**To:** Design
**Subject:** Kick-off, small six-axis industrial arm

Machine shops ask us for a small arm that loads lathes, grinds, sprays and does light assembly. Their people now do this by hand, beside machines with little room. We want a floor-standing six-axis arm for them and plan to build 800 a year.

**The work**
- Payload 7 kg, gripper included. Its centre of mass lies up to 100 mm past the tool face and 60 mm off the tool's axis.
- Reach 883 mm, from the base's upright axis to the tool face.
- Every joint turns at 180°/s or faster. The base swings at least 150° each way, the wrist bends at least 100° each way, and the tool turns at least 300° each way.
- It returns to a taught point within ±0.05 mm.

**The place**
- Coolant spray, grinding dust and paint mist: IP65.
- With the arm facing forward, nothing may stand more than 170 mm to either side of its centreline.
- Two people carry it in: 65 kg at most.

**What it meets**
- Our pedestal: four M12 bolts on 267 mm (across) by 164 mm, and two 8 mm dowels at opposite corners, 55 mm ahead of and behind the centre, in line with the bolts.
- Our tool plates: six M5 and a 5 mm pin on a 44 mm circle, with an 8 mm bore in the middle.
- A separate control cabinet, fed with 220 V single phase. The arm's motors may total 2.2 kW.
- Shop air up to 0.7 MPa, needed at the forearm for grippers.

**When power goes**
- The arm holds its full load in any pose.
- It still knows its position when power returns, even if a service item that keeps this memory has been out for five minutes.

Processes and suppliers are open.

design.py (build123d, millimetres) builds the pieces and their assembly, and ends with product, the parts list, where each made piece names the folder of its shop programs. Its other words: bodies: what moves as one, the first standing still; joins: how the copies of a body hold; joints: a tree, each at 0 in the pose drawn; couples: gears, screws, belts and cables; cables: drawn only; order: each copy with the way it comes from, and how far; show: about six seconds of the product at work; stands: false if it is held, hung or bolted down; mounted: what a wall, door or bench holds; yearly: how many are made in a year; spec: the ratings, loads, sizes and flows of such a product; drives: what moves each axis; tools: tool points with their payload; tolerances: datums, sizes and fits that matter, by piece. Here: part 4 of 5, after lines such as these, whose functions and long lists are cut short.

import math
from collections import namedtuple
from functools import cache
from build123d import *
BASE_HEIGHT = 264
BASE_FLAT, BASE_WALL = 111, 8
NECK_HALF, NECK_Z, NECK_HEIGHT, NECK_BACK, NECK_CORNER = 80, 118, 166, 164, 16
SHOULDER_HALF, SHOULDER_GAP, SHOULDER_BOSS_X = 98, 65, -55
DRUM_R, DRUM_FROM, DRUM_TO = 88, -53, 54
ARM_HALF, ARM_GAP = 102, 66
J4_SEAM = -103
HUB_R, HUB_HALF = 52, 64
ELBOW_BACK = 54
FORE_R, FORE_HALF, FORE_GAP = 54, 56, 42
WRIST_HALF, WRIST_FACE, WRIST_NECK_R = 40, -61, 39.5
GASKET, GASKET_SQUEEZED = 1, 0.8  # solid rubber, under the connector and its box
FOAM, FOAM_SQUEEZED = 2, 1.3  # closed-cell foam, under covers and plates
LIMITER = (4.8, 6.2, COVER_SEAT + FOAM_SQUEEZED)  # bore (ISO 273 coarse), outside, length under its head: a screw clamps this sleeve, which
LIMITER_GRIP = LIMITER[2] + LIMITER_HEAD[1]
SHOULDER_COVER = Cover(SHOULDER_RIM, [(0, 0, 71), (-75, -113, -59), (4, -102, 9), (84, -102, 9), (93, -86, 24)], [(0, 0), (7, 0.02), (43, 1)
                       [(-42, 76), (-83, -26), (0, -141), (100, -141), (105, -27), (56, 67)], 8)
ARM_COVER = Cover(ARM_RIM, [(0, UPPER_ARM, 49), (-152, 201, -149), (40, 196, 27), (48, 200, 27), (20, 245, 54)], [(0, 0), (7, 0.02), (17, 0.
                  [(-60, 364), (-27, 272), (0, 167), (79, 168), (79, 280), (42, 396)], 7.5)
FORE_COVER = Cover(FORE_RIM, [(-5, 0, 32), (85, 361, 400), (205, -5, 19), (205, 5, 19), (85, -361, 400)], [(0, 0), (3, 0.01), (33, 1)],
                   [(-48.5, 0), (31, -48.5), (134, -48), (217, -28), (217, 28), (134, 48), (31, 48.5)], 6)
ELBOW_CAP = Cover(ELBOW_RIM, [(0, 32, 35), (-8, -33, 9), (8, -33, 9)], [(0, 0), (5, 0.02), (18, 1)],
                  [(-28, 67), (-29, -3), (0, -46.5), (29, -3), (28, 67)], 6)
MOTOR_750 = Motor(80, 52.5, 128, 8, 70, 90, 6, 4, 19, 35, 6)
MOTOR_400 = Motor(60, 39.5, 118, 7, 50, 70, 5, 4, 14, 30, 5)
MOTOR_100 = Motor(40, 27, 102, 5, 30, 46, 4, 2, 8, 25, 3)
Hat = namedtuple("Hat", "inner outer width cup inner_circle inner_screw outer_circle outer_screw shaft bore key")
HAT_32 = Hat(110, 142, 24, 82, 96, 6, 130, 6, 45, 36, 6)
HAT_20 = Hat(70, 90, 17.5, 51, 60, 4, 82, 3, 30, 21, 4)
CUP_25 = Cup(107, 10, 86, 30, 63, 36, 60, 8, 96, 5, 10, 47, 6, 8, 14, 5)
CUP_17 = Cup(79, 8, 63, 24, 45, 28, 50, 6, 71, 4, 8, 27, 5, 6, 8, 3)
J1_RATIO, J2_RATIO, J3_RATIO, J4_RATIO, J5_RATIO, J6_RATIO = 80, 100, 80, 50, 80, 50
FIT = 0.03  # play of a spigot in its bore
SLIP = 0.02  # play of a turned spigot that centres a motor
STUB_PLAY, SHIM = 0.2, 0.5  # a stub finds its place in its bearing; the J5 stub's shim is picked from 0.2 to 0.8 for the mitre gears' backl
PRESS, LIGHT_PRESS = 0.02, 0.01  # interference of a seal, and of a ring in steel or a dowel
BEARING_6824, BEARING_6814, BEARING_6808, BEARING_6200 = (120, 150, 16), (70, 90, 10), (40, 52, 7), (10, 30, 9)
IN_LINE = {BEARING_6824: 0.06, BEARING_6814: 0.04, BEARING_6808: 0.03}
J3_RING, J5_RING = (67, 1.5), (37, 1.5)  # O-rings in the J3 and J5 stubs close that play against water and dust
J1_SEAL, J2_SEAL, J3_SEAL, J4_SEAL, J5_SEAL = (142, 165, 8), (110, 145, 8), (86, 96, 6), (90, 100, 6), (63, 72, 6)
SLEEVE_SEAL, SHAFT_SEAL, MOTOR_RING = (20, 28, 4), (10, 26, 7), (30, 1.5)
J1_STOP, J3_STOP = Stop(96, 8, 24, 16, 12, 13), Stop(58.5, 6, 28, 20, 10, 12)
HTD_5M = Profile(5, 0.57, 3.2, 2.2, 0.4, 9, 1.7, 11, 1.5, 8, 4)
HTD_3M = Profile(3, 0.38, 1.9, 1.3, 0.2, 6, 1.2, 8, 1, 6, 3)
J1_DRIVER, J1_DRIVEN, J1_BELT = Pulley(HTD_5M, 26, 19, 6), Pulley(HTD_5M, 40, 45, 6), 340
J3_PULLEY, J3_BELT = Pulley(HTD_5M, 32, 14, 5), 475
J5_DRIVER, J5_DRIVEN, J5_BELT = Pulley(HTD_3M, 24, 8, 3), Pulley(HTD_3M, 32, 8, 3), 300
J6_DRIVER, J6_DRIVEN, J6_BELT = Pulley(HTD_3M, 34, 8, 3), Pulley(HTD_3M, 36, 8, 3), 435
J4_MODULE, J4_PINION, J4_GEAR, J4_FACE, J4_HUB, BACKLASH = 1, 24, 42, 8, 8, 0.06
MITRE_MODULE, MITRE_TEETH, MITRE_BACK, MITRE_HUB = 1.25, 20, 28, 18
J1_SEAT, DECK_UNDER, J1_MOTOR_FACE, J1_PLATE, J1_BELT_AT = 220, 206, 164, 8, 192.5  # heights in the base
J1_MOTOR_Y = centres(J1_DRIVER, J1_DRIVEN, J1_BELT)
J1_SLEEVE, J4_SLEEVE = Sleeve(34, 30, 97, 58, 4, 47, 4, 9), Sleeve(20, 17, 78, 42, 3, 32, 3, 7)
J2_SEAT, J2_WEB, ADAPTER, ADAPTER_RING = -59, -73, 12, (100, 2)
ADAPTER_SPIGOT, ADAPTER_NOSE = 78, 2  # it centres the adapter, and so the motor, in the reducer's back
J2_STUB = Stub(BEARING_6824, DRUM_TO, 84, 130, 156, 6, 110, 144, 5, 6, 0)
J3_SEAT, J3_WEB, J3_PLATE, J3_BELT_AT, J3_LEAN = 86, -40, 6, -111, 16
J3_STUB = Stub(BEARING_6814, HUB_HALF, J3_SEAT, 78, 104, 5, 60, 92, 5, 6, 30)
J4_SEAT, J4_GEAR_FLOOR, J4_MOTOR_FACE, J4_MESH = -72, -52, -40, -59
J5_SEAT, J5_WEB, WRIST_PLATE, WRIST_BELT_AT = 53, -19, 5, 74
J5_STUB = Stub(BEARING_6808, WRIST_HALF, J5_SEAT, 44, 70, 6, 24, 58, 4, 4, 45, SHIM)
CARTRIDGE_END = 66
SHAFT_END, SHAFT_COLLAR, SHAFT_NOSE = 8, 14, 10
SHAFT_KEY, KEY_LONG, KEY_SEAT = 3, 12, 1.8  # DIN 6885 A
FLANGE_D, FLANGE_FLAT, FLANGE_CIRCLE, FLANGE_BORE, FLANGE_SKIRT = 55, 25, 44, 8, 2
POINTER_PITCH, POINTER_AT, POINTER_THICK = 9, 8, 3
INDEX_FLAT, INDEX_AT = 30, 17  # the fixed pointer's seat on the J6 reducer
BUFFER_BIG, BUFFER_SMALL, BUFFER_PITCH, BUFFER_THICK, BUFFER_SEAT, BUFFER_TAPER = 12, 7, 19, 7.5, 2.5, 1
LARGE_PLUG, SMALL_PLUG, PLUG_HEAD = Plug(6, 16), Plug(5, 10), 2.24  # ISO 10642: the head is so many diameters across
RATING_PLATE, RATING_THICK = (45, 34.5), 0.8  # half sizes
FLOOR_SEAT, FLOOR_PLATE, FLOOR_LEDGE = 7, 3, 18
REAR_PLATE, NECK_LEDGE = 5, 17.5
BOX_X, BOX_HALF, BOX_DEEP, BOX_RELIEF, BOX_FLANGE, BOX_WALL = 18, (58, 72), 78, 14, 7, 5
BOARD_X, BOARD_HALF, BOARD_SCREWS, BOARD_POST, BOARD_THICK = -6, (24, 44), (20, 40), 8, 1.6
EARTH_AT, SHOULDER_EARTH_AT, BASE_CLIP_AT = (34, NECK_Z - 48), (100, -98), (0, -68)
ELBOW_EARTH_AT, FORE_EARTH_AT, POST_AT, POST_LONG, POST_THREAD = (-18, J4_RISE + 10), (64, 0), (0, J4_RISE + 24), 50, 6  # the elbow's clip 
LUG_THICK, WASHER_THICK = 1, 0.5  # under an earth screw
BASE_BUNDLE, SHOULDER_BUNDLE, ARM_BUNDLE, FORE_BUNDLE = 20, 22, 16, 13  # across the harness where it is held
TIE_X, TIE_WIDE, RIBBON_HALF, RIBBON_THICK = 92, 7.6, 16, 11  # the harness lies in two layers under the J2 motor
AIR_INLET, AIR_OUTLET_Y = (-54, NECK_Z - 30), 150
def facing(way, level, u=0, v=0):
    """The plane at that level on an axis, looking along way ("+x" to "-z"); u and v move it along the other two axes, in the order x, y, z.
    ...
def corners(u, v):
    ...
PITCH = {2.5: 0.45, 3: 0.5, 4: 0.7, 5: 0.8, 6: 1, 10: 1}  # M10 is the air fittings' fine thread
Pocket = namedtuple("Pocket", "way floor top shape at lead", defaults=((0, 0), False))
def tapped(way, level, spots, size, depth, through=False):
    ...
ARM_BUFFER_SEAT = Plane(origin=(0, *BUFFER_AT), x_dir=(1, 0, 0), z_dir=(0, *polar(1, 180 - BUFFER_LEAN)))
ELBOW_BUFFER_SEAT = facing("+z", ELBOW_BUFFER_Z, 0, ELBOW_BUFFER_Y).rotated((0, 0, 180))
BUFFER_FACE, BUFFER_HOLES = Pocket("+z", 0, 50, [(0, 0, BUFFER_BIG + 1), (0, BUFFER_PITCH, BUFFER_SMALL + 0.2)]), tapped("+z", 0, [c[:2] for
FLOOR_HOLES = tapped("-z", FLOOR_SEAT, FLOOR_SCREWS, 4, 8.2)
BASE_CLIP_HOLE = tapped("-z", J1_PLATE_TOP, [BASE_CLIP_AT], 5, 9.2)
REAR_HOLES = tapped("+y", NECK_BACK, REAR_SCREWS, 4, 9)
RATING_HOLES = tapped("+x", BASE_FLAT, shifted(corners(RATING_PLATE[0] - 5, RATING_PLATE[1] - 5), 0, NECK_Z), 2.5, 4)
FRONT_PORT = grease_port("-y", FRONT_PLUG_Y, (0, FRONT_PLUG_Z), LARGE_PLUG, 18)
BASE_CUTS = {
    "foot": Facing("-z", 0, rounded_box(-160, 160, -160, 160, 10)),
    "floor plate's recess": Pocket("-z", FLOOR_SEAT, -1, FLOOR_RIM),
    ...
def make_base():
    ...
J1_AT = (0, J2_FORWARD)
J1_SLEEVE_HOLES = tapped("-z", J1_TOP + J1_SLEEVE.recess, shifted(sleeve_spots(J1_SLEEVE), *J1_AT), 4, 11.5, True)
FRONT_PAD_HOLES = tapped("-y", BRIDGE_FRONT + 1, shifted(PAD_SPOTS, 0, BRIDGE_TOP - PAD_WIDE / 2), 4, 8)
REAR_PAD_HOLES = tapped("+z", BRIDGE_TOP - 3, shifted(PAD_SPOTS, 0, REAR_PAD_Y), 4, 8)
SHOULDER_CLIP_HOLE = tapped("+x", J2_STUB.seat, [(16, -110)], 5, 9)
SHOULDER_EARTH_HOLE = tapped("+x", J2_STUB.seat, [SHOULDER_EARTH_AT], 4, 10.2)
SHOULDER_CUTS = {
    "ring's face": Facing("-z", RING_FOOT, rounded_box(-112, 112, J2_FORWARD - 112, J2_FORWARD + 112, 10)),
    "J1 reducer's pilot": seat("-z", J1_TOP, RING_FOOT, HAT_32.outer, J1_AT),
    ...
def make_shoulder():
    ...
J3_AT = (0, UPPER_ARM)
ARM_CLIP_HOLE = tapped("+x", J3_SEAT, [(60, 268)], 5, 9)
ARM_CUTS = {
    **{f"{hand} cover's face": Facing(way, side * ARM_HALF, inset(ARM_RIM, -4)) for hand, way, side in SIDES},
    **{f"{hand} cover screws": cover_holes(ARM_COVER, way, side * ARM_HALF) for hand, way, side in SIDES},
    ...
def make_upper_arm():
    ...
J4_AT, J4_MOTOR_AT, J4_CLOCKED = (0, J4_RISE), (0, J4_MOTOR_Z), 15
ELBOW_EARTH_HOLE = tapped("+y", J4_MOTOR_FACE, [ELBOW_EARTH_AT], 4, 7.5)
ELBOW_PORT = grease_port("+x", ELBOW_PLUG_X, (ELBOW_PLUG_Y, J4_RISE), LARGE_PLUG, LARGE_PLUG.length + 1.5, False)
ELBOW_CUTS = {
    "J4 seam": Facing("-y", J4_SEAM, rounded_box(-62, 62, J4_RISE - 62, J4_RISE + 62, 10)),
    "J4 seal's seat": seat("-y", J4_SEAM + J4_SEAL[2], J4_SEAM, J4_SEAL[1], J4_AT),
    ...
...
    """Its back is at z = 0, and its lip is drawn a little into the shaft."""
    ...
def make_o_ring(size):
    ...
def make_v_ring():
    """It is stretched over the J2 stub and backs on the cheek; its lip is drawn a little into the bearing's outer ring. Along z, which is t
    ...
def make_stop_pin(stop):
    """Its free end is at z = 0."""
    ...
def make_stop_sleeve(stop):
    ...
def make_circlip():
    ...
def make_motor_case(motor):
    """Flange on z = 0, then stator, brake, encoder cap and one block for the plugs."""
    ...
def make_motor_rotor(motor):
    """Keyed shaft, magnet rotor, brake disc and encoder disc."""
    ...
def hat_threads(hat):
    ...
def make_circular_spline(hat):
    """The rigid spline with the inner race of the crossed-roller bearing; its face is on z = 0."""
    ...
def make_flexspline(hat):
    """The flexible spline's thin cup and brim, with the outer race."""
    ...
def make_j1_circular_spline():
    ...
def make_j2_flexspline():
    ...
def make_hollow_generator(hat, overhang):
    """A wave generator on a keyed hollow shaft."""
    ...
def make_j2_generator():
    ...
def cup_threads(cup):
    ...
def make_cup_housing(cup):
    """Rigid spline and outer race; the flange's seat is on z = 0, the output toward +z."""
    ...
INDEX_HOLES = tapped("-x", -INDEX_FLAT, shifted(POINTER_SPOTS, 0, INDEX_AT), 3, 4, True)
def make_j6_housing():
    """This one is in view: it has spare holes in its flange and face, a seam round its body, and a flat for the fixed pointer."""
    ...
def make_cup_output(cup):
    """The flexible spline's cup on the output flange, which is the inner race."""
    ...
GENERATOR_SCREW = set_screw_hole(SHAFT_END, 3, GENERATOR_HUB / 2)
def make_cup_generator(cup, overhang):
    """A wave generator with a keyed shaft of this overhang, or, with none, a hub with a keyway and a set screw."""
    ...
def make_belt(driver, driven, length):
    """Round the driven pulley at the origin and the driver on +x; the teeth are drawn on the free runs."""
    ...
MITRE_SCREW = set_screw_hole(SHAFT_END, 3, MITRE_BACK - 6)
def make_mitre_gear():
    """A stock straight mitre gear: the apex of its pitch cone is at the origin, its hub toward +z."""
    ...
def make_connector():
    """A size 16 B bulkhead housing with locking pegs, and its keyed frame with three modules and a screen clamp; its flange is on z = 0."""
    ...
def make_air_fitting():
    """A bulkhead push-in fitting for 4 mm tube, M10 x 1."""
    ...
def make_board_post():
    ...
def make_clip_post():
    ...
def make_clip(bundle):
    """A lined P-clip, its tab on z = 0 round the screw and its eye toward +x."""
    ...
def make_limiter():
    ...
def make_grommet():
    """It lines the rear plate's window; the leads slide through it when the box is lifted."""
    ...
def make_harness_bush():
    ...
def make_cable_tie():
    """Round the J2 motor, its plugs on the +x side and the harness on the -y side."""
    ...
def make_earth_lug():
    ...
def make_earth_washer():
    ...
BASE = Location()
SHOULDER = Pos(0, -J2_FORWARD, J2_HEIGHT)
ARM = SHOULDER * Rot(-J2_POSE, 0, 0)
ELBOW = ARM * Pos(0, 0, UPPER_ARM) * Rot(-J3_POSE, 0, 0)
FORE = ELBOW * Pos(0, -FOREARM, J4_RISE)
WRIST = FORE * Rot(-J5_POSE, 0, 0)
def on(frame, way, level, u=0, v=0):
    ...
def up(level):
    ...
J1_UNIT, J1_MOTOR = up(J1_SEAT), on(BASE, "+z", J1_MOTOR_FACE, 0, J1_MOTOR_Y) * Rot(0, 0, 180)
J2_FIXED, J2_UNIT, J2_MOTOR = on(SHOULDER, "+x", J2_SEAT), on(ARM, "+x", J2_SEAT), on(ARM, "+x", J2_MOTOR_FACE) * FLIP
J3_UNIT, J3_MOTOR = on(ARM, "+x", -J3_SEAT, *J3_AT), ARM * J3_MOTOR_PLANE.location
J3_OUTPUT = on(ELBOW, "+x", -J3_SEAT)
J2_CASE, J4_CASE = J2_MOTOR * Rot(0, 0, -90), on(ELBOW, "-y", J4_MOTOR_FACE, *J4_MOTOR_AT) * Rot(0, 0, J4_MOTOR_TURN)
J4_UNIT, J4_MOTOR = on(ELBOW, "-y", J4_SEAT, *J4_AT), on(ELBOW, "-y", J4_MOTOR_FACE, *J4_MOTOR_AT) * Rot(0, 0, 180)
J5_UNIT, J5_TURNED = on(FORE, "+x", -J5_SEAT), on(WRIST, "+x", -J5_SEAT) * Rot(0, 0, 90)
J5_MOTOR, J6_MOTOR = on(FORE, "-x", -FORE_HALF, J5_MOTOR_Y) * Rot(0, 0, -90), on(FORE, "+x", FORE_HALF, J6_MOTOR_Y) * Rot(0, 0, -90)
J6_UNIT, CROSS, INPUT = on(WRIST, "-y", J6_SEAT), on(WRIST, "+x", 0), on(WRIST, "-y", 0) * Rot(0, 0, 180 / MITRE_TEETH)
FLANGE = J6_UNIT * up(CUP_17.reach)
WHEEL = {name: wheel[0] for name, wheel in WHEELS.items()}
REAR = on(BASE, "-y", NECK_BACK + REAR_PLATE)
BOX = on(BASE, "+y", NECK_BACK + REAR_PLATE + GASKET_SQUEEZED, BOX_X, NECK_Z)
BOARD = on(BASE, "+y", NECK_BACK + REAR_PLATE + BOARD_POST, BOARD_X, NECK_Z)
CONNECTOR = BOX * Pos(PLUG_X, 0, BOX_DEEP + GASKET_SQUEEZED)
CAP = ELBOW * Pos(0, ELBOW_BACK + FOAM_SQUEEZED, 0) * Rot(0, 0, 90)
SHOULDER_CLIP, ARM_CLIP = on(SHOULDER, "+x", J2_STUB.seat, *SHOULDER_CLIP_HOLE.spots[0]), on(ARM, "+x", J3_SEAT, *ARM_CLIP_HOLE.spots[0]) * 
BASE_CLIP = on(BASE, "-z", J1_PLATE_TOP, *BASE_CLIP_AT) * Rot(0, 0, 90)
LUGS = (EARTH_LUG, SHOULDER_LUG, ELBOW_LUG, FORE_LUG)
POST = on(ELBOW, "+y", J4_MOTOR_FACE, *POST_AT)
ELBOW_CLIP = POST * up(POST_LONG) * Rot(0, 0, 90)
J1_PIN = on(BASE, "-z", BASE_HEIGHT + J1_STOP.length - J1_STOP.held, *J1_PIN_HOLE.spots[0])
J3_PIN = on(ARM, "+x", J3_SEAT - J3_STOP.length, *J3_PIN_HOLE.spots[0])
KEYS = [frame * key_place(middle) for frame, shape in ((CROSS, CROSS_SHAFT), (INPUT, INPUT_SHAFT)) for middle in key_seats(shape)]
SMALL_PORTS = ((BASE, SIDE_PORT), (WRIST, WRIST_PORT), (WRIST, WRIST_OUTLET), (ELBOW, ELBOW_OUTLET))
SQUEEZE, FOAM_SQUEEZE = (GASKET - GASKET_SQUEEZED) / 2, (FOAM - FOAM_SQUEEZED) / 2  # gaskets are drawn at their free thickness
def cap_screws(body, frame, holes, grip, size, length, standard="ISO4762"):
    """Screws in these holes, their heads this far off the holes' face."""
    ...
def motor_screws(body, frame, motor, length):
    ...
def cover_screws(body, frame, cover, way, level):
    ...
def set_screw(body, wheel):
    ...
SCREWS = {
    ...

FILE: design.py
    "J6 flange screw": cap_screws("wrist", WRIST, J6_FLANGE_HOLES, CUP_17.thick, 4, 14),
    "J6 motor screw": motor_screws("forearm", J6_MOTOR, MOTOR_100, 10),
    "J6 plate screw": cap_screws("forearm", FORE, J6_PLATE_HOLES, WRIST_PLATE, 4, 12),
    "J6 motor set screw": set_screw("J6 rotor", "J6 motor pulley"),
    "J6 shaft set screw": set_screw("J6 cross shaft", "J6 shaft pulley"),
    "Cross mitre set screw": set_screw("J6 cross shaft", "Cross mitre"),

    "Input mitre set screw": set_screw("J6 input", "Input mitre"),
    "J6 generator set screw": set_screw("J6 input", "J6 wave generator"),
    "Tool flange screw": cap_screws("flange", J6_UNIT, cup_threads(CUP_17), FLANGE_THICK - FLANGE_SINKS.depth, 5, 20),
    "Pointer screw": cap_screws("flange", FLANGE, POINTER_HOLES, POINTER_THICK, 3, 8),
    "Fixed pointer screw": cap_screws("wrist", J6_UNIT, INDEX_HOLES, POINTER_THICK, 3, 6),
    "Front pad screw": cap_screws("shoulder", SHOULDER, FRONT_PAD_HOLES, LIMITER_GRIP, 4, 12, "ISO7380"),
    "Rear pad screw": cap_screws("shoulder", SHOULDER, REAR_PAD_HOLES, LIMITER_GRIP, 4, 12),
    "Arm buffer screw": cap_screws("upper arm", ARM * ARM_BUFFER_SEAT.location, BUFFER_HOLES, BUFFER_SEAT, 4, 10, "ISO7380"),
    "Elbow buffer screw": cap_screws("elbow", ELBOW * ELBOW_BUFFER_SEAT.location, BUFFER_HOLES, BUFFER_SEAT, 4, 10, "ISO7380"),
    "Base clip screw": cap_screws("base", BASE, BASE_CLIP_HOLE, 2, 5, 10),
    "Shoulder earth screw": cap_screws("shoulder", SHOULDER, SHOULDER_EARTH_HOLE, LUG_THICK + WASHER_THICK, 4, 10),
    "Shoulder clip screw": cap_screws("shoulder", SHOULDER, SHOULDER_CLIP_HOLE, 2, 5, 10),
    "Arm clip screw": cap_screws("upper arm", ARM, ARM_CLIP_HOLE, 2, 5, 10),
    "Elbow clip screw": cap_screws("elbow", POST, tapped("+z", POST_LONG, [(0, 0)], 5, 0), 2, 5, 10),
    "Elbow earth screw": cap_screws("elbow", ELBOW, ELBOW_EARTH_HOLE, LUG_THICK + WASHER_THICK, 4, 8),
    "Forearm earth screw": cap_screws("forearm", FORE, FORE_EARTH_HOLE, LUG_THICK + WASHER_THICK, 4, 8),
    "Left shoulder cover screw": cover_screws("shoulder", SHOULDER, SHOULDER_COVER, "+x", SHOULDER_HALF),
    "Right shoulder cover screw": cover_screws("shoulder", SHOULDER, SHOULDER_COVER, "-x", -SHOULDER_HALF),
    "Left arm cover screw": cover_screws("upper arm", ARM, ARM_COVER, "+x", ARM_HALF),
    "Right arm cover screw": cover_screws("upper arm", ARM, ARM_COVER, "-x", -ARM_HALF),
    "Left forearm cover screw": cover_screws("forearm", FORE, FORE_COVER, "+x", FORE_HALF),
    "Right forearm cover screw": cover_screws("forearm", FORE, FORE_COVER, "-x", -FORE_HALF),
    "Elbow cap screw": cover_screws("elbow", ELBOW, ELBOW_CAP, "+y", ELBOW_BACK),
    "Floor plate screw": cap_screws("base", BASE, FLOOR_HOLES, FLOOR_PLATE, 4, 10, "ISO7380"),
    "Rear plate screw": cap_screws("base", BASE, REAR_HOLES, REAR_PLATE, 4, 12),
    "Box screw": cap_screws("base", BOX, tapped("+z", 0, BOX_SCREWS, 4, 0), BOX_FLANGE, 4, 12),
    "Connector screw": cap_screws("base", BOX, PLUG_HOLES, GASKET_SQUEEZED + 5, 4, 12),
    "Board screw": cap_screws("base", BOARD, tapped("+z", 0, corners(*BOARD_SCREWS), 3, 0), BOARD_THICK, 3, 6),
    "Earth screw": cap_screws("base", REAR, tapped("-z", 0, [EARTH_AT], 4, 0), LUG_THICK + WASHER_THICK, 4, 6),
    "Rating plate screw": cap_screws("base", BASE, RATING_HOLES, RATING_THICK, 2.5, 4, "ISO7380"),
}

# The plastic pieces that have a sleeve at each screw, by their screws' name.
SLEEVED = {"Left shoulder cover screw": "Left shoulder cover-1", "Right shoulder cover screw": "Right shoulder cover-1",
           "Left arm cover screw": "Left arm cover-1",
           "Right arm cover screw": "Right arm cover-1", "Left forearm cover screw": "Forearm cover-1", "Right forearm cover screw": "Forearm cover-2",
           "Elbow cap screw": "Elbow cap-1", "Front pad screw": "Stop pad-1", "Rear pad screw": "Stop pad-2"}
LIMITERS = [(name, place) for name in SLEEVED for place in SCREWS[name].places]


def screws(name):
    group = SCREWS[name]
    return [place * make_screw(group.standard, group.size, group.length) for place in group.places]


def gasket_pair(frame, half):
    return [on(frame, "+x", x) for x in (half - FOAM_SQUEEZE, FOAM_SQUEEZE - half - FOAM)]


J1_OVERHANG, J4_OVERHANG = J1_SEAT - J1_BELT_AT + HTD_5M.face / 2, J4_MESH - J4_SEAT + J4_FACE / 2
J3_OVERHANG = -J3_BELT_AT - J3_SEAT + HTD_5M.face / 2 + HTD_5M.flange + HTD_5M.hub
J5_OVERHANG = WRIST_BELT_AT - J5_SEAT + HTD_3M.face / 2 + HTD_3M.flange + HTD_3M.hub
SHAFT_BEARINGS = [CROSS * up(MITRE_BACK), CROSS * up(CARTRIDGE_END - BEARING_6200[2]), INPUT * up(MITRE_BACK), INPUT * up(MITRE_BACK + BEARING_6200[2])]

if __name__ == "__main__":
    forearm_cover, j3_pulley, wrist_motor_plate, mitre_gear = make_forearm_cover(), make_j3_pulley(), make_wrist_motor_plate(), make_mitre_gear()
    shoulder_gasket, arm_gasket, forearm_gasket = make_shoulder_gasket(), make_arm_gasket(), make_forearm_gasket()
    stop_pad, buffer, air_fitting, board_post, earth_lug = make_stop_pad(), make_buffer(), make_air_fitting(), make_board_post(), make_earth_lug()
    zero_pointer = make_zero_pointer()
    assembly = Compound(children=[
        BASE * make_base(),  # Base-1
        SHOULDER * make_shoulder(),  # Shoulder-1
        ARM * make_upper_arm(),  # Upper arm-1
        ELBOW * make_elbow_housing(),  # Elbow housing-1
        FORE * make_forearm(),  # Forearm-1
        WRIST * make_wrist_body(),  # Wrist body-1
        J1_UNIT * make_j1_circular_spline(),  # J1 circular spline-1
        J1_UNIT * make_flexspline(HAT_32),  # J1 flexspline-1
        J1_UNIT * make_hollow_generator(HAT_32, J1_OVERHANG),  # J1 wave generator-1
        J1_MOTOR * make_motor_case(MOTOR_750),  # J1 motor-1
        J1_MOTOR * make_motor_rotor(MOTOR_750),  # J1 rotor-1
        Pos(0, J1_MOTOR_Y, J1_MOTOR_FACE) * make_j1_motor_plate(),  # J1 motor plate-1
        WHEEL["J1 motor pulley"] * make_j1_motor_pulley(),  # J1 motor pulley-1
        WHEEL["J1 reducer pulley"] * make_j1_reducer_pulley(),  # J1 reducer pulley-1
        up(J1_BELT_AT) * Rot(0, 0, 90) * make_belt(J1_DRIVER, J1_DRIVEN, J1_BELT),  # J1 belt-1
        on(SHOULDER, "-z", J1_SLEEVE_HOLES.level, *J1_AT) * make_j1_sleeve(),  # J1 cable sleeve-1
        up(BASE_HEIGHT) * make_lip_seal(J1_SEAL),  # J1 seal-1
        J1_PIN * make_stop_pin(J1_STOP),  # J1 stop pin-1
        J1_PIN * make_stop_sleeve(J1_STOP),  # J1 stop sleeve-1
        J2_FIXED * make_circular_spline(HAT_32),  # J2 circular spline-1
        J2_UNIT * make_j2_flexspline(),  # J2 flexspline-1
        J2_UNIT * make_j2_generator(),  # J2 wave generator-1
        J2_UNIT * up(2 * HAT_32.width) * make_j2_motor_adapter(),  # J2 motor adapter-1
        J2_UNIT * up(2 * HAT_32.width + ADAPTER_GROOVE[2] / 2) * make_o_ring(ADAPTER_RING),  # J2 O-ring-1
        J2_CASE * make_motor_case(MOTOR_750),  # J2 motor-1
        J2_MOTOR * make_motor_rotor(MOTOR_750),  # J2 rotor-1
        on(SHOULDER, "+x", 0) * make_j2_stub(),  # J2 stub-1
        on(ARM, "-x", DRUM_FROM) * make_lip_seal(J2_SEAL),  # J2 seal-1
        on(SHOULDER, "+x", 0) * make_v_ring(),  # J2 V-ring-1
        on(ARM, "+x", DRUM_TO - BEARING_6824[2]) * make_bearing_ring(BEARING_6824, "inner"),  # J2 bearing inner ring-1
        on(ARM, "+x", DRUM_TO - BEARING_6824[2]) * make_bearing_ring(BEARING_6824, "outer"),  # J2 bearing outer ring-1
        J3_UNIT * make_cup_housing(CUP_25),  # J3 circular spline-1
        J3_OUTPUT * make_cup_output(CUP_25),  # J3 flexspline-1
        J3_UNIT * make_cup_generator(CUP_25, J3_OVERHANG),  # J3 wave generator-1
        J3_MOTOR * make_motor_case(MOTOR_400),  # J3 motor-1
        J3_MOTOR * make_motor_rotor(MOTOR_400),  # J3 rotor-1
        J3_MOTOR * make_j3_motor_plate(),  # J3 motor plate-1
        WHEEL["J3 motor pulley"] * j3_pulley,  # J3 pulley-1
        WHEEL["J3 reducer pulley"] * j3_pulley,  # J3 pulley-2
        on(ARM, "+x", J3_BELT_AT, *J3_AT) * Rot(0, 0, J3_LEAN - 90) * make_belt(J3_PULLEY, J3_PULLEY, J3_BELT),  # J3 belt-1
        on(ARM, "+x", 0, *J3_AT) * make_j3_stub(),  # J3 stub-1
        on(ARM, "+x", HUB_HALF - BEARING_6814[2] / 2, *J3_AT) * make_o_ring(J3_RING),  # J3 O-ring-1
        J3_PIN * make_stop_pin(J3_STOP),  # J3 stop pin-1
        J3_PIN * make_stop_sleeve(J3_STOP),  # J3 stop sleeve-1
        on(ELBOW, "+x", HUB_HALF - BEARING_6814[2]) * make_bearing_ring(BEARING_6814, "inner"),  # J3 bearing inner ring-1
        on(ELBOW, "+x", HUB_HALF - BEARING_6814[2]) * make_bearing_ring(BEARING_6814, "outer"),  # J3 bearing outer ring-1
        on(ELBOW, "-x", -HUB_HALF) * make_lip_seal(J3_SEAL),  # J3 seal-1
        J4_UNIT * Rot(0, 0, J4_CLOCKED) * make_circular_spline(HAT_20),  # J4 circular spline-1
        J4_UNIT * make_flexspline(HAT_20),  # J4 flexspline-1
        J4_UNIT * make_hollow_generator(HAT_20, J4_OVERHANG),  # J4 wave generator-1
        J4_CASE * make_motor_case(MOTOR_100),  # J4 motor-1
        J4_MOTOR * make_motor_rotor(MOTOR_100),  # J4 rotor-1
        J4_CASE * up(0.375 * MOTOR_RING[1]) * make_o_ring(MOTOR_RING),  # J4 O-ring-1
        WHEEL["J4 pinion"] * make_j4_pinion(),  # J4 pinion-1
        WHEEL["J4 gear"] * make_j4_gear(),  # J4 gear-1
        on(FORE, "+y", J4_SLEEVE_HOLES.level) * make_j4_sleeve(),  # J4 cable sleeve-1
        on(ELBOW, "-y", J4_SEAM, *J4_AT) * make_lip_seal(J4_SEAL),  # J4 seal-1
        on(ELBOW, "+y", J4_GEAR_FLOOR + SLEEVE_SEAL[2], *J4_AT) * make_lip_seal(SLEEVE_SEAL),  # J4 sleeve seal-1
        J5_UNIT * make_cup_housing(CUP_17),  # J5 circular spline-1
        J5_TURNED * make_cup_output(CUP_17),  # J5 flexspline-1
        J5_UNIT * make_cup_generator(CUP_17, J5_OVERHANG),  # J5 wave generator-1
        J5_MOTOR * make_motor_case(MOTOR_100),  # J5 motor-1
        J5_MOTOR * make_motor_rotor(MOTOR_100),  # J5 rotor-1
        J5_MOTOR * Rot(0, 0, 90) * wrist_motor_plate,  # Wrist motor plate-1
        WHEEL["J5 motor pulley"] * make_j5_motor_pulley(),  # J5 motor pulley-1
        WHEEL["J5 reducer pulley"] * make_j5_reducer_pulley(),  # J5 reducer pulley-1
        on(FORE, "+x", -WRIST_BELT_AT) * make_belt(J5_DRIVER, J5_DRIVEN, J5_BELT),  # J5 belt-1
        on(FORE, "+x", 0) * make_j5_stub(),  # J5 stub-1
        on(FORE, "+x", WRIST_HALF - BEARING_6808[2] / 2) * make_o_ring(J5_RING),  # J5 O-ring-1
        on(FORE, "+x", J5_SEAT) * make_j5_shim(),  # J5 shim-1
        CROSS * up(WRIST_HALF - BEARING_6808[2]) * make_bearing_ring(BEARING_6808, "inner"),  # J5 bearing inner ring-1
        CROSS * up(WRIST_HALF - BEARING_6808[2]) * make_bearing_ring(BEARING_6808, "outer"),  # J5 bearing outer ring-1
        on(WRIST, "-x", -WRIST_HALF) * make_lip_seal(J5_SEAL),  # J5 seal-1
        J6_UNIT * make_j6_housing(),  # J6 circular spline-1
        J6_UNIT * make_cup_output(CUP_17),  # J6 flexspline-1
        WHEEL["J6 wave generator"] * make_cup_generator(CUP_17, 0),  # J6 wave generator-1
        J6_MOTOR * make_motor_case(MOTOR_100),  # J6 motor-1
        J6_MOTOR * make_motor_rotor(MOTOR_100),  # J6 rotor-1
        J6_MOTOR * Rot(0, 0, 90) * wrist_motor_plate,  # Wrist motor plate-2
        WHEEL["J6 motor pulley"] * make_j6_motor_pulley(),  # J6 motor pulley-1
        WHEEL["J6 shaft pulley"] * make_j6_shaft_pulley(),  # J6 shaft pulley-1
        on(FORE, "+x", WRIST_BELT_AT) * make_belt(J6_DRIVER, J6_DRIVEN, J6_BELT),  # J6 belt-1
        CROSS * make_j6_cross_shaft(),  # J6 cross shaft-1
        INPUT * make_j6_input_shaft(),  # J6 input shaft-1
        *[place * make_key() for place in KEYS],  # Key
        CROSS * up(SHAFT_SEAL_BACK) * make_lip_seal(SHAFT_SEAL),  # J6 shaft seal-1
        *[place * mitre_gear for place in (CROSS, INPUT)],  # Mitre gear
        *[place * make_bearing_ring(BEARING_6200, "inner") for place in SHAFT_BEARINGS],  # Shaft bearing inner ring
        *[place * make_bearing_ring(BEARING_6200, "outer") for place in SHAFT_BEARINGS],  # Shaft bearing outer ring
        INPUT * up(-J6_BEARINGS_END) * make_circlip(),  # Circlip-1
        FLANGE * make_tool_flange(),  # Tool flange-1
        on(FLANGE, "-x", -FLANGE_FLAT, 0, POINTER_AT) * zero_pointer,  # Zero pointer-1
        on(J6_UNIT, "-x", -INDEX_FLAT, 0, INDEX_AT) * Rot(0, 0, 180) * zero_pointer,  # Zero pointer-2
        SHOULDER * Pos(SHOULDER_HALF + FOAM_SQUEEZED, 0, 0) * make_left_shoulder_cover(),  # Left shoulder cover-1
        SHOULDER * Pos(-SHOULDER_HALF - FOAM_SQUEEZED, 0, 0) * make_right_shoulder_cover(),  # Right shoulder cover-1
        ARM * Pos(ARM_HALF + FOAM_SQUEEZED, 0, 0) * make_left_arm_cover(),  # Left arm cover-1
        ARM * Pos(-ARM_HALF - FOAM_SQUEEZED, 0, 0) * make_right_arm_cover(),  # Right arm cover-1
        *[FORE * Rot(0, turn, 0) * Pos(FORE_HALF + FOAM_SQUEEZED, 0, 0) * forearm_cover for turn in (0, 180)],  # Forearm cover
        CAP * make_elbow_cap(),  # Elbow cap-1
        *[place * shoulder_gasket for place in gasket_pair(SHOULDER, SHOULDER_HALF)],  # Shoulder gasket
        *[place * arm_gasket for place in gasket_pair(ARM, ARM_HALF)],  # Arm gasket
        *[place * forearm_gasket for place in gasket_pair(FORE, FORE_HALF)],  # Forearm gasket
        on(ELBOW, "-y", ELBOW_BACK + FOAM - FOAM_SQUEEZE) * make_elbow_gasket(),  # Elbow gasket-1
        up(FLOOR_SEAT - FOAM_SQUEEZE) * make_floor_gasket(),  # Floor gasket-1
        up(FLOOR_SEAT - FLOOR_PLATE) * make_floor_plate(),  # Floor plate-1
        REAR * up(REAR_PLATE - FOAM_SQUEEZE) * make_rear_gasket(),  # Rear gasket-1
        REAR * make_rear_plate(),  # Rear plate-1
        BOX * up(SQUEEZE - GASKET) * make_box_gasket(),  # Box gasket-1
        BOX * make_connector_box(),  # Connector box-1
        CONNECTOR * up(SQUEEZE - GASKET) * make_connector_gasket(),  # Connector gasket-1
        CONNECTOR * make_connector(),  # Main connector-1
        *[BOARD * Pos(*spot, -BOARD_POST) * board_post for spot in corners(*BOARD_SCREWS)],  # Board post
        BOARD * make_battery_board(),  # Battery board-1
        *[place * earth_lug for place in LUGS],  # Earth lug
        *[place * make_earth_washer() for place in LUGS],  # Earth lock washer
        *[place * make_limiter() for _, place in LIMITERS],  # Screw sleeve
        REAR * make_grommet(),  # Grommet-1
        on(ARM, "+x", TIE_X) * make_cable_tie(),  # Cable tie-1
        on(FORE, "+y", J4_SLEEVE_HOLES.level) * make_harness_bush(),  # Harness bush-1
        BASE_CLIP * make_clip(BASE_BUNDLE),  # Base clip-1
        *[place * air_fitting for place in (on(REAR, "-z", 0, *AIR_INLET), on(FORE, "+z", AIR_PORT.level, *AIR_PORT.spots[0]))],  # Air fitting
        on(BASE, "+x", BASE_FLAT, 0, NECK_Z) * make_rating_plate(),  # Rating plate-1
        *[on(SHOULDER, holes.way, holes.level, 0, holes.spots[0][1]) * stop_pad for holes in (FRONT_PAD_HOLES, REAR_PAD_HOLES)],  # Stop pad
        *[place * buffer for place in (ARM * ARM_BUFFER_SEAT.location, ELBOW * ELBOW_BUFFER_SEAT.location)],  # Buffer
        *[on(frame, port.way, port.level, *port.spots[0]) * make_plug(LARGE_PLUG) for frame, port in ((BASE, FRONT_PORT), (ELBOW, ELBOW_PORT))],  # Large plug
        *[on(frame, port.way, port.level, *port.spots[0]) * make_plug(SMALL_PLUG) for frame, port in SMALL_PORTS],  # Small plug
        SHOULDER_CLIP * make_clip(SHOULDER_BUNDLE),  # Shoulder clip-1
        *[place * make_clip(ARM_BUNDLE) for place in (ARM_CLIP, ELBOW_CLIP)],  # Arm clip
        POST * make_clip_post(),  # Clip post-1
        *screws("J1 deck screw"),  # J1 deck screw, thread lock
        *screws("J1 ring screw"),  # J1 ring screw, thread lock
        *screws("J1 sleeve screw"),  # J1 sleeve screw, thread lock

        *screws("J1 motor screw"),  # J1 motor screw, thread lock
        *screws("J1 plate screw"),  # J1 plate screw, thread lock
        *screws("J1 motor set screw"),  # J1 motor set screw, thread lock
        *screws("J1 reducer set screw"),  # J1 reducer set screw, thread lock
        *screws("J2 web screw"),  # J2 web screw, thread lock
        *screws("J2 ring screw"),  # J2 ring screw, thread lock
        *screws("J2 motor screw"),  # J2 motor screw, thread lock
        *screws("J2 stub screw"),  # J2 stub screw, thread lock
        *screws("J3 flange screw"),  # J3 flange screw, thread lock
        *screws("J3 output screw"),  # J3 output screw, thread lock
        *screws("J3 stub screw"),  # J3 stub screw, thread lock
        *screws("J3 motor screw"),  # J3 motor screw, thread lock
        *screws("J3 plate screw"),  # J3 plate screw, thread lock
        *screws("J3 motor set screw"),  # J3 motor set screw, thread lock
        *screws("J3 reducer set screw"),  # J3 reducer set screw, thread lock
        *screws("J4 web screw"),  # J4 web screw, thread lock
        *screws("J4 sunk screw"),  # J4 sunk screw, thread lock
        *screws("J4 ring screw"),  # J4 ring screw, thread lock
        *screws("J4 sleeve screw"),  # J4 sleeve screw, thread lock
        *screws("J4 motor screw"),  # J4 motor screw, thread lock
        *screws("J4 pinion set screw"),  # J4 pinion set screw, thread lock
        *screws("J4 gear set screw"),  # J4 gear set screw, thread lock
        *screws("J5 flange screw"),  # J5 flange screw, thread lock
        *screws("J5 output screw"),  # J5 output screw, thread lock
        *screws("J5 stub screw"),  # J5 stub screw, thread lock
        *screws("J5 motor screw"),  # J5 motor screw, thread lock
        *screws("J5 plate screw"),  # J5 plate screw, thread lock
        *screws("J5 motor set screw"),  # J5 motor set screw, thread lock
        *screws("J5 reducer set screw"),  # J5 reducer set screw, thread lock
        *screws("J6 flange screw"),  # J6 flange screw, thread lock
        *screws("J6 motor screw"),  # J6 motor screw, thread lock
        *screws("J6 plate screw"),  # J6 plate screw, thread lock
        *screws("J6 motor set screw"),  # J6 motor set screw, thread lock
        *screws("J6 shaft set screw"),  # J6 shaft set screw, thread lock
        *screws("Cross mitre set screw"),  # Cross mitre set screw, thread lock
        *screws("Input mitre set screw"),  # Input mitre set screw, thread lock
        *screws("J6 generator set screw"),  # J6 generator set screw, thread lock
        *screws("Tool flange screw"),  # Tool flange screw, thread lock
        *screws("Pointer screw"),  # Pointer screw, thread lock
        *screws("Fixed pointer screw"),  # Fixed pointer screw, thread lock
        *screws("Front pad screw"),  # Front pad screw, thread lock
        *screws("Rear pad screw"),  # Rear pad screw, thread lock
        *screws("Arm buffer screw"),  # Arm buffer screw, thread lock
        *screws("Elbow buffer screw"),  # Elbow buffer screw, thread lock
        *screws("Base clip screw"),  # Base clip screw, thread lock
        *screws("Shoulder earth screw"),  # Shoulder earth screw
        *screws("Shoulder clip screw"),  # Shoulder clip screw, thread lock
        *screws("Arm clip screw"),  # Arm clip screw, thread lock
        *screws("Elbow clip screw"),  # Elbow clip screw, thread lock
        *screws("Elbow earth screw"),  # Elbow earth screw
        *screws("Forearm earth screw"),  # Forearm earth screw
        *screws("Left shoulder cover screw"),  # Left shoulder cover screw
        *screws("Right shoulder cover screw"),  # Right shoulder cover screw
        *screws("Left arm cover screw"),  # Left arm cover screw
        *screws("Right arm cover screw"),  # Right arm cover screw
        *screws("Left forearm cover screw"),  # Left forearm cover screw
        *screws("Right forearm cover screw"),  # Right forearm cover screw
        *screws("Elbow cap screw"),  # Elbow cap screw
        *screws("Floor plate screw"),  # Floor plate screw, thread lock
        *screws("Rear plate screw"),  # Rear plate screw, thread lock
        *screws("Box screw"),  # Box screw, thread lock
        *screws("Connector screw"),  # Connector screw, thread lock
        *screws("Board screw"),  # Board screw
        *screws("Earth screw"),  # Earth screw
        *screws("Rating plate screw"),  # Rating plate screw, thread lock
    ])


# ================================================================ the product
def point(frame, *at):
    return [round(v, 3) for v in (frame * Pos(*at)).position]


def way(frame, *direction):
    return [round(b - a, 5) for a, b in zip(frame.position, (frame * Pos(*direction)).position)]


def axis(frame):
    return way(frame, 0, 0, 1)


def one(*names):
    return [name if name[-1].isdigit() and "-" in name[-3:] else f"{name}-1" for name in names]


def screw_piece(name):
    """Screws get medium thread lock, which also seals through holes; but not next to ABS, on an earth lug, or on the board."""
    return name if any(word in name.lower() for word in ("cover", "cap", "earth", "board")) else f"{name}, thread lock"


def copies(name):
    return [f"{screw_piece(name)}-{k + 1}" for k in range(len(SCREWS[name].places))]


def limiters(name):
    return [f"Screw sleeve-{k}" for k, (screw, _) in enumerate(LIMITERS, 1) if screw == name]


def made(material, finish, *names):
    return {name: {"folder": name.lower().replace(" ", "_"), "material": material, "finish": finish} for name in names}


def threads(holes):
    places = [facing(holes.way, holes.level, *spot) for spot in holes.spots]
    return [{"male": False, "d": holes.d, "pitch": PITCH[holes.d], "from": list(p.origin), "to": list(p.offset(-holes.depth).origin)} for p in places]


def male(size, start, end):
    return [{"male": True, "d": size, "pitch": PITCH[size], "from": [0, 0, start], "to": [0, 0, end]}]


def bought(name, material, finish, grams, **more):
    return {"bought": name, "material": material, "finish": finish, "grams": grams, **more}


def servo(joint, name, case, rotor):
    name = f"{joint} AC servo motor {name}, shaft oil seal and 17-bit absolute encoder"
    return {f"{joint} motor": bought(name, "aluminium", "black paint", case), f"{joint} rotor": bought(name, "steel", "steel", rotor)}


def reducer(joint, size, ratio, kind, grams):
    name = f"{joint} high-torque strain wave reducer size {size}, ratio {ratio}, {kind}, with crossed-roller bearing"
    tapped_part, holes = ("circular spline", hat_threads(kind_of(size))) if isinstance(kind_of(size), Hat) else ("flexspline", cup_threads(kind_of(size)))
    return {f"{joint} {part}": bought(name, "steel", "steel" if part == "wave generator" else "blackened steel", mass,
                                      **({"threads": threads(holes)} if part == tapped_part else {}))
            for part, mass in zip(("circular spline", "flexspline", "wave generator"), grams)}


def kind_of(size):
    return {32: HAT_32, 25: CUP_25, 20: HAT_20, 17: CUP_17}[size]


def bearing(joint, name, grams):
    return {f"{joint} bearing {part} ring": bought(name, "steel", "steel", round(grams * share)) for part, share in (("inner", 0.4), ("outer", 0.6))}


def belt(joint, length, profile, grams):
    return {f"{joint} belt": bought(f"toothed belt HTD {length}-{profile.pitch}M-{profile.belt}, {profile.pitch} mm pitch, {profile.belt} mm wide", "rubber CR",
                                    "black rubber", grams)}


def seal(name, size, grams):
    return {name: bought("rotary lip seal {} x {} x {}".format(*size), "rubber NBR", "black rubber", grams)}


def sealing_screw(plug, grams):
    return bought(f"countersunk sealing screw ISO 10642 M{plug.size} x {plug.length}, with NBR ring under its head", "steel", "zinc steel", grams,
                  threads=male(plug.size, round((1 - PLUG_HEAD) * plug.size / 2, 2), -plug.length))


def stop_pieces(joint, stop, pin_grams, sleeve_grams):
    return {f"{joint} stop pin": bought(f"hardened dowel pin ISO 8734 {stop.pin} m6 x {stop.length}", "steel", "steel", pin_grams),
            f"{joint} stop sleeve": bought(f"polyurethane bush {stop.pin} x {stop.sleeve} x {stop.length - stop.held}, 95 Shore A", "TPU", "black rubber", sleeve_grams)}


IN_VIEW = ("cover", "cap", "pad", "buffer", "Pointer", "pointer", "Tool", "J6 flange", "Rear", "Box", "Connector", "Rating", "Floor")  # these screws are plated
RED, BLACK = "#e8191f paint", "#232426 plastic"
PIECES = {
    **made("aluminium A356", "#303134 paint", "Base", "Connector box"),
    **made("aluminium A356", RED, "Shoulder", "Upper arm", "Elbow housing", "Forearm", "Wrist body"),
    **made("ABS", BLACK, "Left shoulder cover", "Right shoulder cover", "Left arm cover", "Right arm cover", "Forearm cover"),
    **made("ABS", "#e8191f plastic", "Elbow cap"),
    **made("rubber NBR", "black rubber", "Box gasket", "Connector gasket"),
    **made("foam", "black rubber", "Shoulder gasket", "Arm gasket", "Forearm gasket", "Elbow gasket", "Floor gasket", "Rear gasket"),
    **made("TPU", BLACK, "Stop pad"),
    **made("stainless steel 304", "steel", "J5 shim"),
    **made("TPU", "#e0901c plastic", "Buffer"),
    **made("mild steel S235", "#303134 paint", "Floor plate", "Rear plate"),
    **made("mild steel S235", "zinc steel", "J1 motor plate", "J3 motor plate", "Wrist motor plate"),
    **made("mild steel S235", "blackened steel", "Zero pointer"),
    **made("aluminium 5052-H32", "#3a3b3e paint", "Rating plate"),
    **made("aluminium 6061-T6", "aluminium", "J2 motor adapter", "J1 cable sleeve", "J4 cable sleeve", "J1 motor pulley", "J1 reducer pulley", "J3 pulley",
           "J5 motor pulley", "J5 reducer pulley", "J6 motor pulley", "J6 shaft pulley"),
    **made("steel C45", "blackened steel", "J2 stub", "J3 stub", "J5 stub", "Tool flange"),
    **made("steel C45", "steel", "J6 cross shaft", "J6 input shaft"),
    **made("alloy steel 42CrMo4", "steel", "J4 pinion", "J4 gear"),
    **made("FR4", "green plastic", "Battery board"),
    **servo("J1", "750 W 2.39 N m 3000 rpm, 80 frame, with 24 V brake 3.8 N m", 2300, 800),
    **servo("J2", "750 W 2.39 N m 3000 rpm, 80 frame, with 24 V brake 3.8 N m", 2300, 800),
    **servo("J3", "400 W 1.27 N m 3000 rpm, 60 frame, with 24 V brake 1.6 N m", 1250, 400),
    **{k: v for joint in ("J4", "J5", "J6") for k, v in servo(joint, "100 W 0.32 N m 3000 rpm, 40 frame, with 24 V brake 0.38 N m", 520, 130).items()},
    **reducer("J1", 32, J1_RATIO, "sealed hollow shaft, lubricant holes", (1300, 1650, 750)),
    **reducer("J2", 32, J2_RATIO, "motor bore with Oldham coupling", (1300, 1650, 850)),
    **reducer("J3", 25, J3_RATIO, "input shaft", (1050, 550, 280)),
    **reducer("J4", 20, J4_RATIO, "hollow shaft", (400, 480, 250)),
    **reducer("J5", 17, J5_RATIO, "input shaft", (450, 210, 90)),
    **reducer("J6", 17, J6_RATIO, "open back, input bore with Oldham coupling", (450, 210, 80)),
    **bearing("J2", "thin-section ball bearing 6824-2RS-C3, 120 x 150 x 16", 560),
    **bearing("J3", "thin-section ball bearing 6814-2RS-C3, 70 x 90 x 10", 135),
    **bearing("J5", "thin-section ball bearing 6808-2RS-C3, 40 x 52 x 7", 33),
    **bearing("Shaft", "ball bearing 6200-2RS, 10 x 30 x 9", 32),
    **belt("J1", J1_BELT, HTD_5M, 13), **belt("J3", J3_BELT, HTD_5M, 18), **belt("J5", J5_BELT, HTD_3M, 5), **belt("J6", J6_BELT, HTD_3M, 7),
    **seal("J1 seal", J1_SEAL, 70), **seal("J3 seal", J3_SEAL, 14), **seal("J4 seal", J4_SEAL, 15), **seal("J4 sleeve seal", SLEEVE_SEAL, 2),
    **seal("J5 seal", J5_SEAL, 9), **seal("J2 seal", J2_SEAL, 70), **seal("J6 shaft seal", SHAFT_SEAL, 4),
    "J2 V-ring": bought("V-ring axial seal for a 130 shaft", "rubber NBR", "black rubber", 28),
    "J4 O-ring": {"bought": "ORING {}x{}".format(*MOTOR_RING)},
    **stop_pieces("J1", J1_STOP, 9, 0.6), **stop_pieces("J3", J3_STOP, 6, 0.5),
    "Key": bought(f"parallel key DIN 6885 A {SHAFT_KEY} x {SHAFT_KEY} x {KEY_LONG}", "steel", "steel", 0.8),
    "Clip post": bought(f"hexagon spacer M5 x {POST_LONG}, male and female", "steel", "zinc steel", 20,
                        threads=male(5, 0, -POST_THREAD) + threads(tapped("+z", POST_LONG, [(0, 0)], 5, 10))),
    "J2 O-ring": {"bought": "ORING {}x{}".format(*ADAPTER_RING)},
    "J3 O-ring": {"bought": "ORING {}x{}".format(*J3_RING)},
    "J5 O-ring": {"bought": "ORING {}x{}".format(*J5_RING)},
    "Mitre gear": bought("hardened mitre gear, module 1.25, 20 teeth, bore 8 with keyway", "steel", "steel", 36, threads=threads(MITRE_SCREW)),
    "Circlip": bought("internal circlip DIN 472 30 x 1.2", "spring steel", "blackened steel", 2, flexible=True),
    # The hood of the cabinet's cable locks on the housing's four pegs and presses the profile seal; the connector gasket closes the flange.
    # Its modules are of the kinds Han EEE, Han DD and Han Shielded; the brake module stands between the motors' phases and the encoders.
    "Main connector": bought("modular heavy-duty connector size 16 B, IP65 bulkhead housing with NBR profile seal, earthed frame and screen clamp; crimp contacts: "
                             "power module 20 poles 500 V 16 A, brake module 12 poles 250 V 10 A, screened encoder module 27 poles 32 V 4 A",
                             "aluminium", "grey paint", 330),
    "Board post": bought("hexagon spacer M3 x 8, male and female", "brass", "brass", 2,
                         threads=male(3, 0, -REAR_PLATE) + threads(tapped("+z", BOARD_POST, [(0, 0)], 3, BOARD_POST - 1.5))),
    "Earth lug": bought("crimp ring terminal M4", "copper", "tin", 1),
    "Earth lock washer": bought("serrated lock washer DIN 6798 A 4.3", "spring steel", "zinc steel", 0.2),
    "Air fitting": bought("bulkhead push-in fitting M10 x 1 for 4 mm tube, 1 MPa", "brass", "nickel", 9, threads=male(10, 0, -7)),
    "Large plug": sealing_screw(LARGE_PLUG, 4.5),
    "Small plug": sealing_screw(SMALL_PLUG, 2.2),
    "Screw sleeve": bought("headed, knurled compression limiter for M4, {} x {} x {}".format(*LIMITER), "brass", "nickel", 0.7),
    "Grommet": bought("split rubber grommet for a 36 x 65 cut-out in 5 mm plate", "rubber NBR", "black rubber", 8),
    "Harness bush": bought(f"split rubber strain relief bush {FORE_BUNDLE} x {J4_SLEEVE.bore}", "rubber NBR", "black rubber", 1),
    "Cable tie": bought(f"heat-stabilised cable tie {TIE_WIDE} x 370", "PA6", "black plastic", 4, flexible=True),  # its head is left out
    "Base clip": bought(f"rubber-lined P-clip {BASE_BUNDLE} mm, DIN 3016", "steel", "zinc steel", 18),
    "Shoulder clip": bought(f"rubber-lined P-clip {SHOULDER_BUNDLE} mm, DIN 3016", "steel", "zinc steel", 14),
    "Arm clip": bought(f"rubber-lined P-clip {ARM_BUNDLE} mm, DIN 3016", "steel", "zinc steel", 11),
    **{screw_piece(name): {"bought": f"{group.standard} M{group.size}x{group.length}",
                           **({"finish": "nickel"} if any(word in name for word in IN_VIEW) else {})} for name, group in SCREWS.items()},
}
PIECES["J6 circular spline"]["threads"] = threads(INDEX_HOLES)
PIECES["J6 wave generator"]["threads"] = threads(GENERATOR_SCREW)

BODIES = {
    "base": [],
    "J1 rotor": one("J1 rotor", "J1 motor pulley"),
    "J1 input": one("J1 wave generator", "J1 reducer pulley"),
    "shoulder": one("Shoulder", "J1 flexspline", "J1 cable sleeve", "J2 circular spline", "J2 stub", "J2 V-ring", "Earth lug-2", "Earth lock washer-2",
                    "J2 bearing inner ring", "Left shoulder cover", "Right shoulder cover", "Shoulder gasket", "Shoulder gasket-2", "Stop pad", "Stop pad-2",
                    "Shoulder clip"),
    "upper arm": one("Upper arm", "J2 flexspline", "J2 motor adapter", "J2 O-ring", "J2 motor", "J2 bearing outer ring", "J3 circular spline", "J3 motor",
                     "J3 motor plate", "J3 belt", "J3 stub", "J3 O-ring", "J2 seal", "J3 stop pin", "J3 stop sleeve", "Cable tie", "J3 bearing inner ring",
                     "Left arm cover", "Right arm cover", "Arm gasket", "Arm gasket-2", "Buffer", "Arm clip"),
    "J2 rotor": one("J2 rotor", "J2 wave generator"),
    "J3 rotor": one("J3 rotor", "J3 pulley"),
    "J3 input": one("J3 wave generator", "J3 pulley-2"),
    "elbow": one("Elbow housing", "J3 flexspline", "J3 bearing outer ring", "J3 seal", "J4 circular spline", "J4 motor", "J4 seal", "J4 sleeve seal",
                 "Elbow cap", "Elbow gasket", "Buffer-2", "Large plug-2", "Small plug-4", "J4 O-ring", "Clip post", "Arm clip-2", "Earth lug-3",
                 "Earth lock washer-3"),
    "J4 rotor": one("J4 rotor", "J4 pinion"),
    "J4 input": one("J4 wave generator", "J4 gear"),
    "forearm": one("Forearm", "J4 flexspline", "J4 cable sleeve", "J5 circular spline", "J5 motor", "J6 motor", "Wrist motor plate", "Wrist motor plate-2",
                   "J5 belt", "J6 belt", "J5 stub", "J5 O-ring", "J5 shim", "Harness bush", "J5 bearing inner ring",
                   "Shaft bearing outer ring", "Shaft bearing outer ring-2", "Forearm cover", "Forearm cover-2", "Forearm gasket", "Forearm gasket-2",
                   "Air fitting-2", "J6 shaft seal", "Earth lug-4", "Earth lock washer-4"),
    "J5 rotor": one("J5 rotor", "J5 motor pulley"),
    "J5 input": one("J5 wave generator", "J5 reducer pulley"),
    "wrist": one("Wrist body", "J5 flexspline", "J5 bearing outer ring", "J5 seal", "J6 circular spline", "Shaft bearing outer ring-3",
                 "Shaft bearing outer ring-4", "Circlip", "Small plug-2", "Small plug-3", "Zero pointer-2"),
    "J6 rotor": one("J6 rotor", "J6 motor pulley"),
    "J6 cross shaft": one("J6 cross shaft", "J6 shaft pulley", "Mitre gear", "Shaft bearing inner ring", "Shaft bearing inner ring-2", "Key", "Key-2"),
    "J6 input": one("J6 input shaft", "J6 wave generator", "Mitre gear-2", "Shaft bearing inner ring-3", "Shaft bearing inner ring-4", "Key-3", "Key-4"),
    "flange": one("Tool flange", "J6 flexspline", "Zero pointer"),
}
for screw_name, screw_group in SCREWS.items():
    BODIES[screw_group.body] += copies(screw_name) + limiters(screw_name)

X, NX, Y, NY, Z, NZ = [1, 0, 0], [-1, 0, 0], [0, 1, 0], [0, -1, 0], [0, 0, 1], [0, 0, -1]
AHEAD, BEHIND, OUT = way(FORE, 0, -1, 0), way(FORE, 0, 1, 0), axis(J6_UNIT)


def hinge(name, carrier, body, frame, direction, limits=None, pose=0):
    return {"name": name, "type": "hinge", "on": carrier, "moves": body, "at": point(frame, 0, 0, 0), "axis": direction,
            **({"range": [v - pose for v in limits]} if limits else {})}


def strain_wave(joint, follower, ratio):
    return {"follows": follower, "drive": joint, "ratio": -ratio, "between": one(f"{joint} wave generator", f"{joint} flexspline"), "unit": True}


def drive(joint, rated, peak, speed, **more):
    return {"joint": joint, "by": one(f"{joint} motor", f"{joint} rotor"), "rated": rated, "peak": peak, "speed": speed, "brake": True, **more}


def put(direction, travel, *names):
    return {"put": [name if name[0] == "@" else one(name)[0] for name in names], "from": direction, "travel": travel}


def fasten(name, travel=0):
    return {"put": copies(name), "from": axis(SCREWS[name].places[0]), "travel": travel or SCREWS[name].length + 10}


def unit(joint):
    return f"{joint} circular spline", f"{joint} flexspline", f"{joint} wave generator"


def rings(name, copy=1):
    return f"{name} bearing inner ring-{copy}", f"{name} bearing outer ring-{copy}"


def group(name, first, *rest):
    return {"group": name, "steps": [{"put": one(*first)}, *rest]}


def motor_group(joint, frame, motor_plate, pulley):
    return group(f"{joint} drive", [f"{joint} motor", f"{joint} rotor"], put(axis(frame), 50, motor_plate), fasten(f"{joint} motor screw", 140),
                 put(axis(frame), 40, pulley), fasten(f"{joint} motor set screw"))


def close_bores(cuts, datum, support=None):
    """The seats of a casting are gauged: H7 where a piece slides in, JS7 on the drawn size where one is pressed, H8 for a seal.
    datum names the pilot of a reducer, and support is the bearing whose seat is held true to it."""
    seats, pilot = {name: f for name, f in cuts.items() if isinstance(f, Pocket) and f.lead}, cuts[datum]
    middle = lambda f: facing(f.way, (f.floor + f.top) / 2, *f.at)
    datums = [facing(pilot.way, pilot.floor, *pilot.at).from_local_coords((pilot.shape / 2 - 1, 0)), middle(pilot).from_local_coords((pilot.shape / 2, 0))]
    return {"general": "ISO 2768-mK", "datums": [list(p) for p in datums], "features": [
        {"at": list(middle(f).origin), "d": f.shape, "size": "H8" if "seal" in name else "JS7" if f.shape % 1 else "H7", "ra": 1.6,
         **({"position": IN_LINE[support]} if support and "bearing's seat" in name else {})} for name, f in seats.items()]}


def close_rounds(shape, fits, ra=0.8, groove=None):
    """The fits of a turned piece: the band on each drawn diameter that is listed. An O-ring's groove parts the first diameter into two lands."""
    runs = [(d, (start + end) / 2) for row in (shape.outside, shape.inside or []) for (d, start), (_, end) in zip(row[::2], row[1::2])]
    roots = []
    if groove:
        (root, low, high), (journal, start), (_, end) = groove, *shape.outside[:2]
        runs[:1] = [(journal, (start + low) / 2), (journal, (high + end) / 2)]
        roots = [{"at": [0, 0, (low + high) / 2], "d": root, "size": "h9", "ra": 1.6}]
    return {"general": "ISO 2768-fK", "features": [{"at": [0, 0, z], "d": d, "size": fits[d], "ra": ra} for d, z in runs if d in fits] + roots}


def stub_fits(stub):
    return {stub.bearing[0] - IN_LINE[stub.bearing]: "js6", stub.pilot - STUB_PLAY: "h9"}


SHAFT_FITS = {BEARING_6200[0]: "js6", SHAFT_END - 0.01: "js7"}
TOLERANCES = {
    "Base": close_bores(BASE_CUTS, "J1 reducer's pilot"),
    "Shoulder": close_bores(SHOULDER_CUTS, "J2 reducer's pilot"),
    "Upper arm": close_bores(ARM_CUTS, "J2 reducer's pilot", BEARING_6824),
    "Elbow housing": close_bores(ELBOW_CUTS, "J3 output's pilot", BEARING_6814),
    "Forearm": close_bores(FORE_CUTS, "J4 reducer's pilot"),
    "Wrist body": close_bores(WRIST_CUTS, "J5 output's pilot", BEARING_6808),
    "J2 motor adapter": close_rounds(ADAPTER_SHAPE, {ADAPTER_SPIGOT - SLIP: "js6", MOTOR_750.spigot: "H7"}, 1.6),
    "J2 stub": close_rounds(stub_shape(J2_STUB), stub_fits(J2_STUB)),
    "J3 stub": close_rounds(stub_shape(J3_STUB), stub_fits(J3_STUB), groove=stub_groove(J3_STUB)),
    "J5 stub": close_rounds(CARTRIDGE_SHAPE, {**stub_fits(J5_STUB), BEARING_6200[1] - LIGHT_PRESS: "JS6", SHAFT_SEAL[1]: "H8"}, groove=stub_groove(J5_STUB)),
    "J4 cable sleeve": close_rounds(J4_SLEEVE_SHAPE, {J4_SLEEVE.outside: "h9"}),
    "J6 cross shaft": close_rounds(CROSS_SHAFT, SHAFT_FITS),
    "J6 input shaft": close_rounds(INPUT_SHAFT, SHAFT_FITS),
    "Tool flange": close_rounds(FLANGE_SHAPE, {CUP_17.output + FIT: "JS7", FLANGE_BORE: "H7"}, 1.6),
}


def sleeved_on(screw, travel, gasket=None):
    """The gasket, then the plastic piece with its sleeves pressed in, then its screws."""
    piece, out = SLEEVED[screw], axis(SCREWS[screw].places[0])
    name = screw.removesuffix(" screw").lower()
    return [*([put(out, travel, gasket)] if gasket else []), group(name, [piece], put(out, 50, *limiters(screw))), put(out, travel, f"@{name}"),
            fasten(screw, min(travel + 5, 55))]


def belt_on(joint):
    # An endless belt goes over the flanged pulley, slides onto the other from its open side, and is tensioned by the motor plate's slots
    return {"put": one(f"{joint} belt"), "in_place": "wound"}


ORDER = [
    {"put": ["Base-1"]},
    put(Z, 20, "J1 seal"),
    put(Z, 30, "J1 stop pin"),
    put(Z, 20, "J1 stop sleeve"),
    group("shoulder", ["Shoulder"], put(NZ, 40, "J1 cable sleeve"), fasten("J1 sleeve screw", 110), put(NZ, 120, *unit("J1")), fasten("J1 ring screw"),
          put(NZ, 40, "J1 reducer pulley"), fasten("J1 reducer set screw")),
    put(Z, 110, "@shoulder"),
    fasten("J1 deck screw", 240),
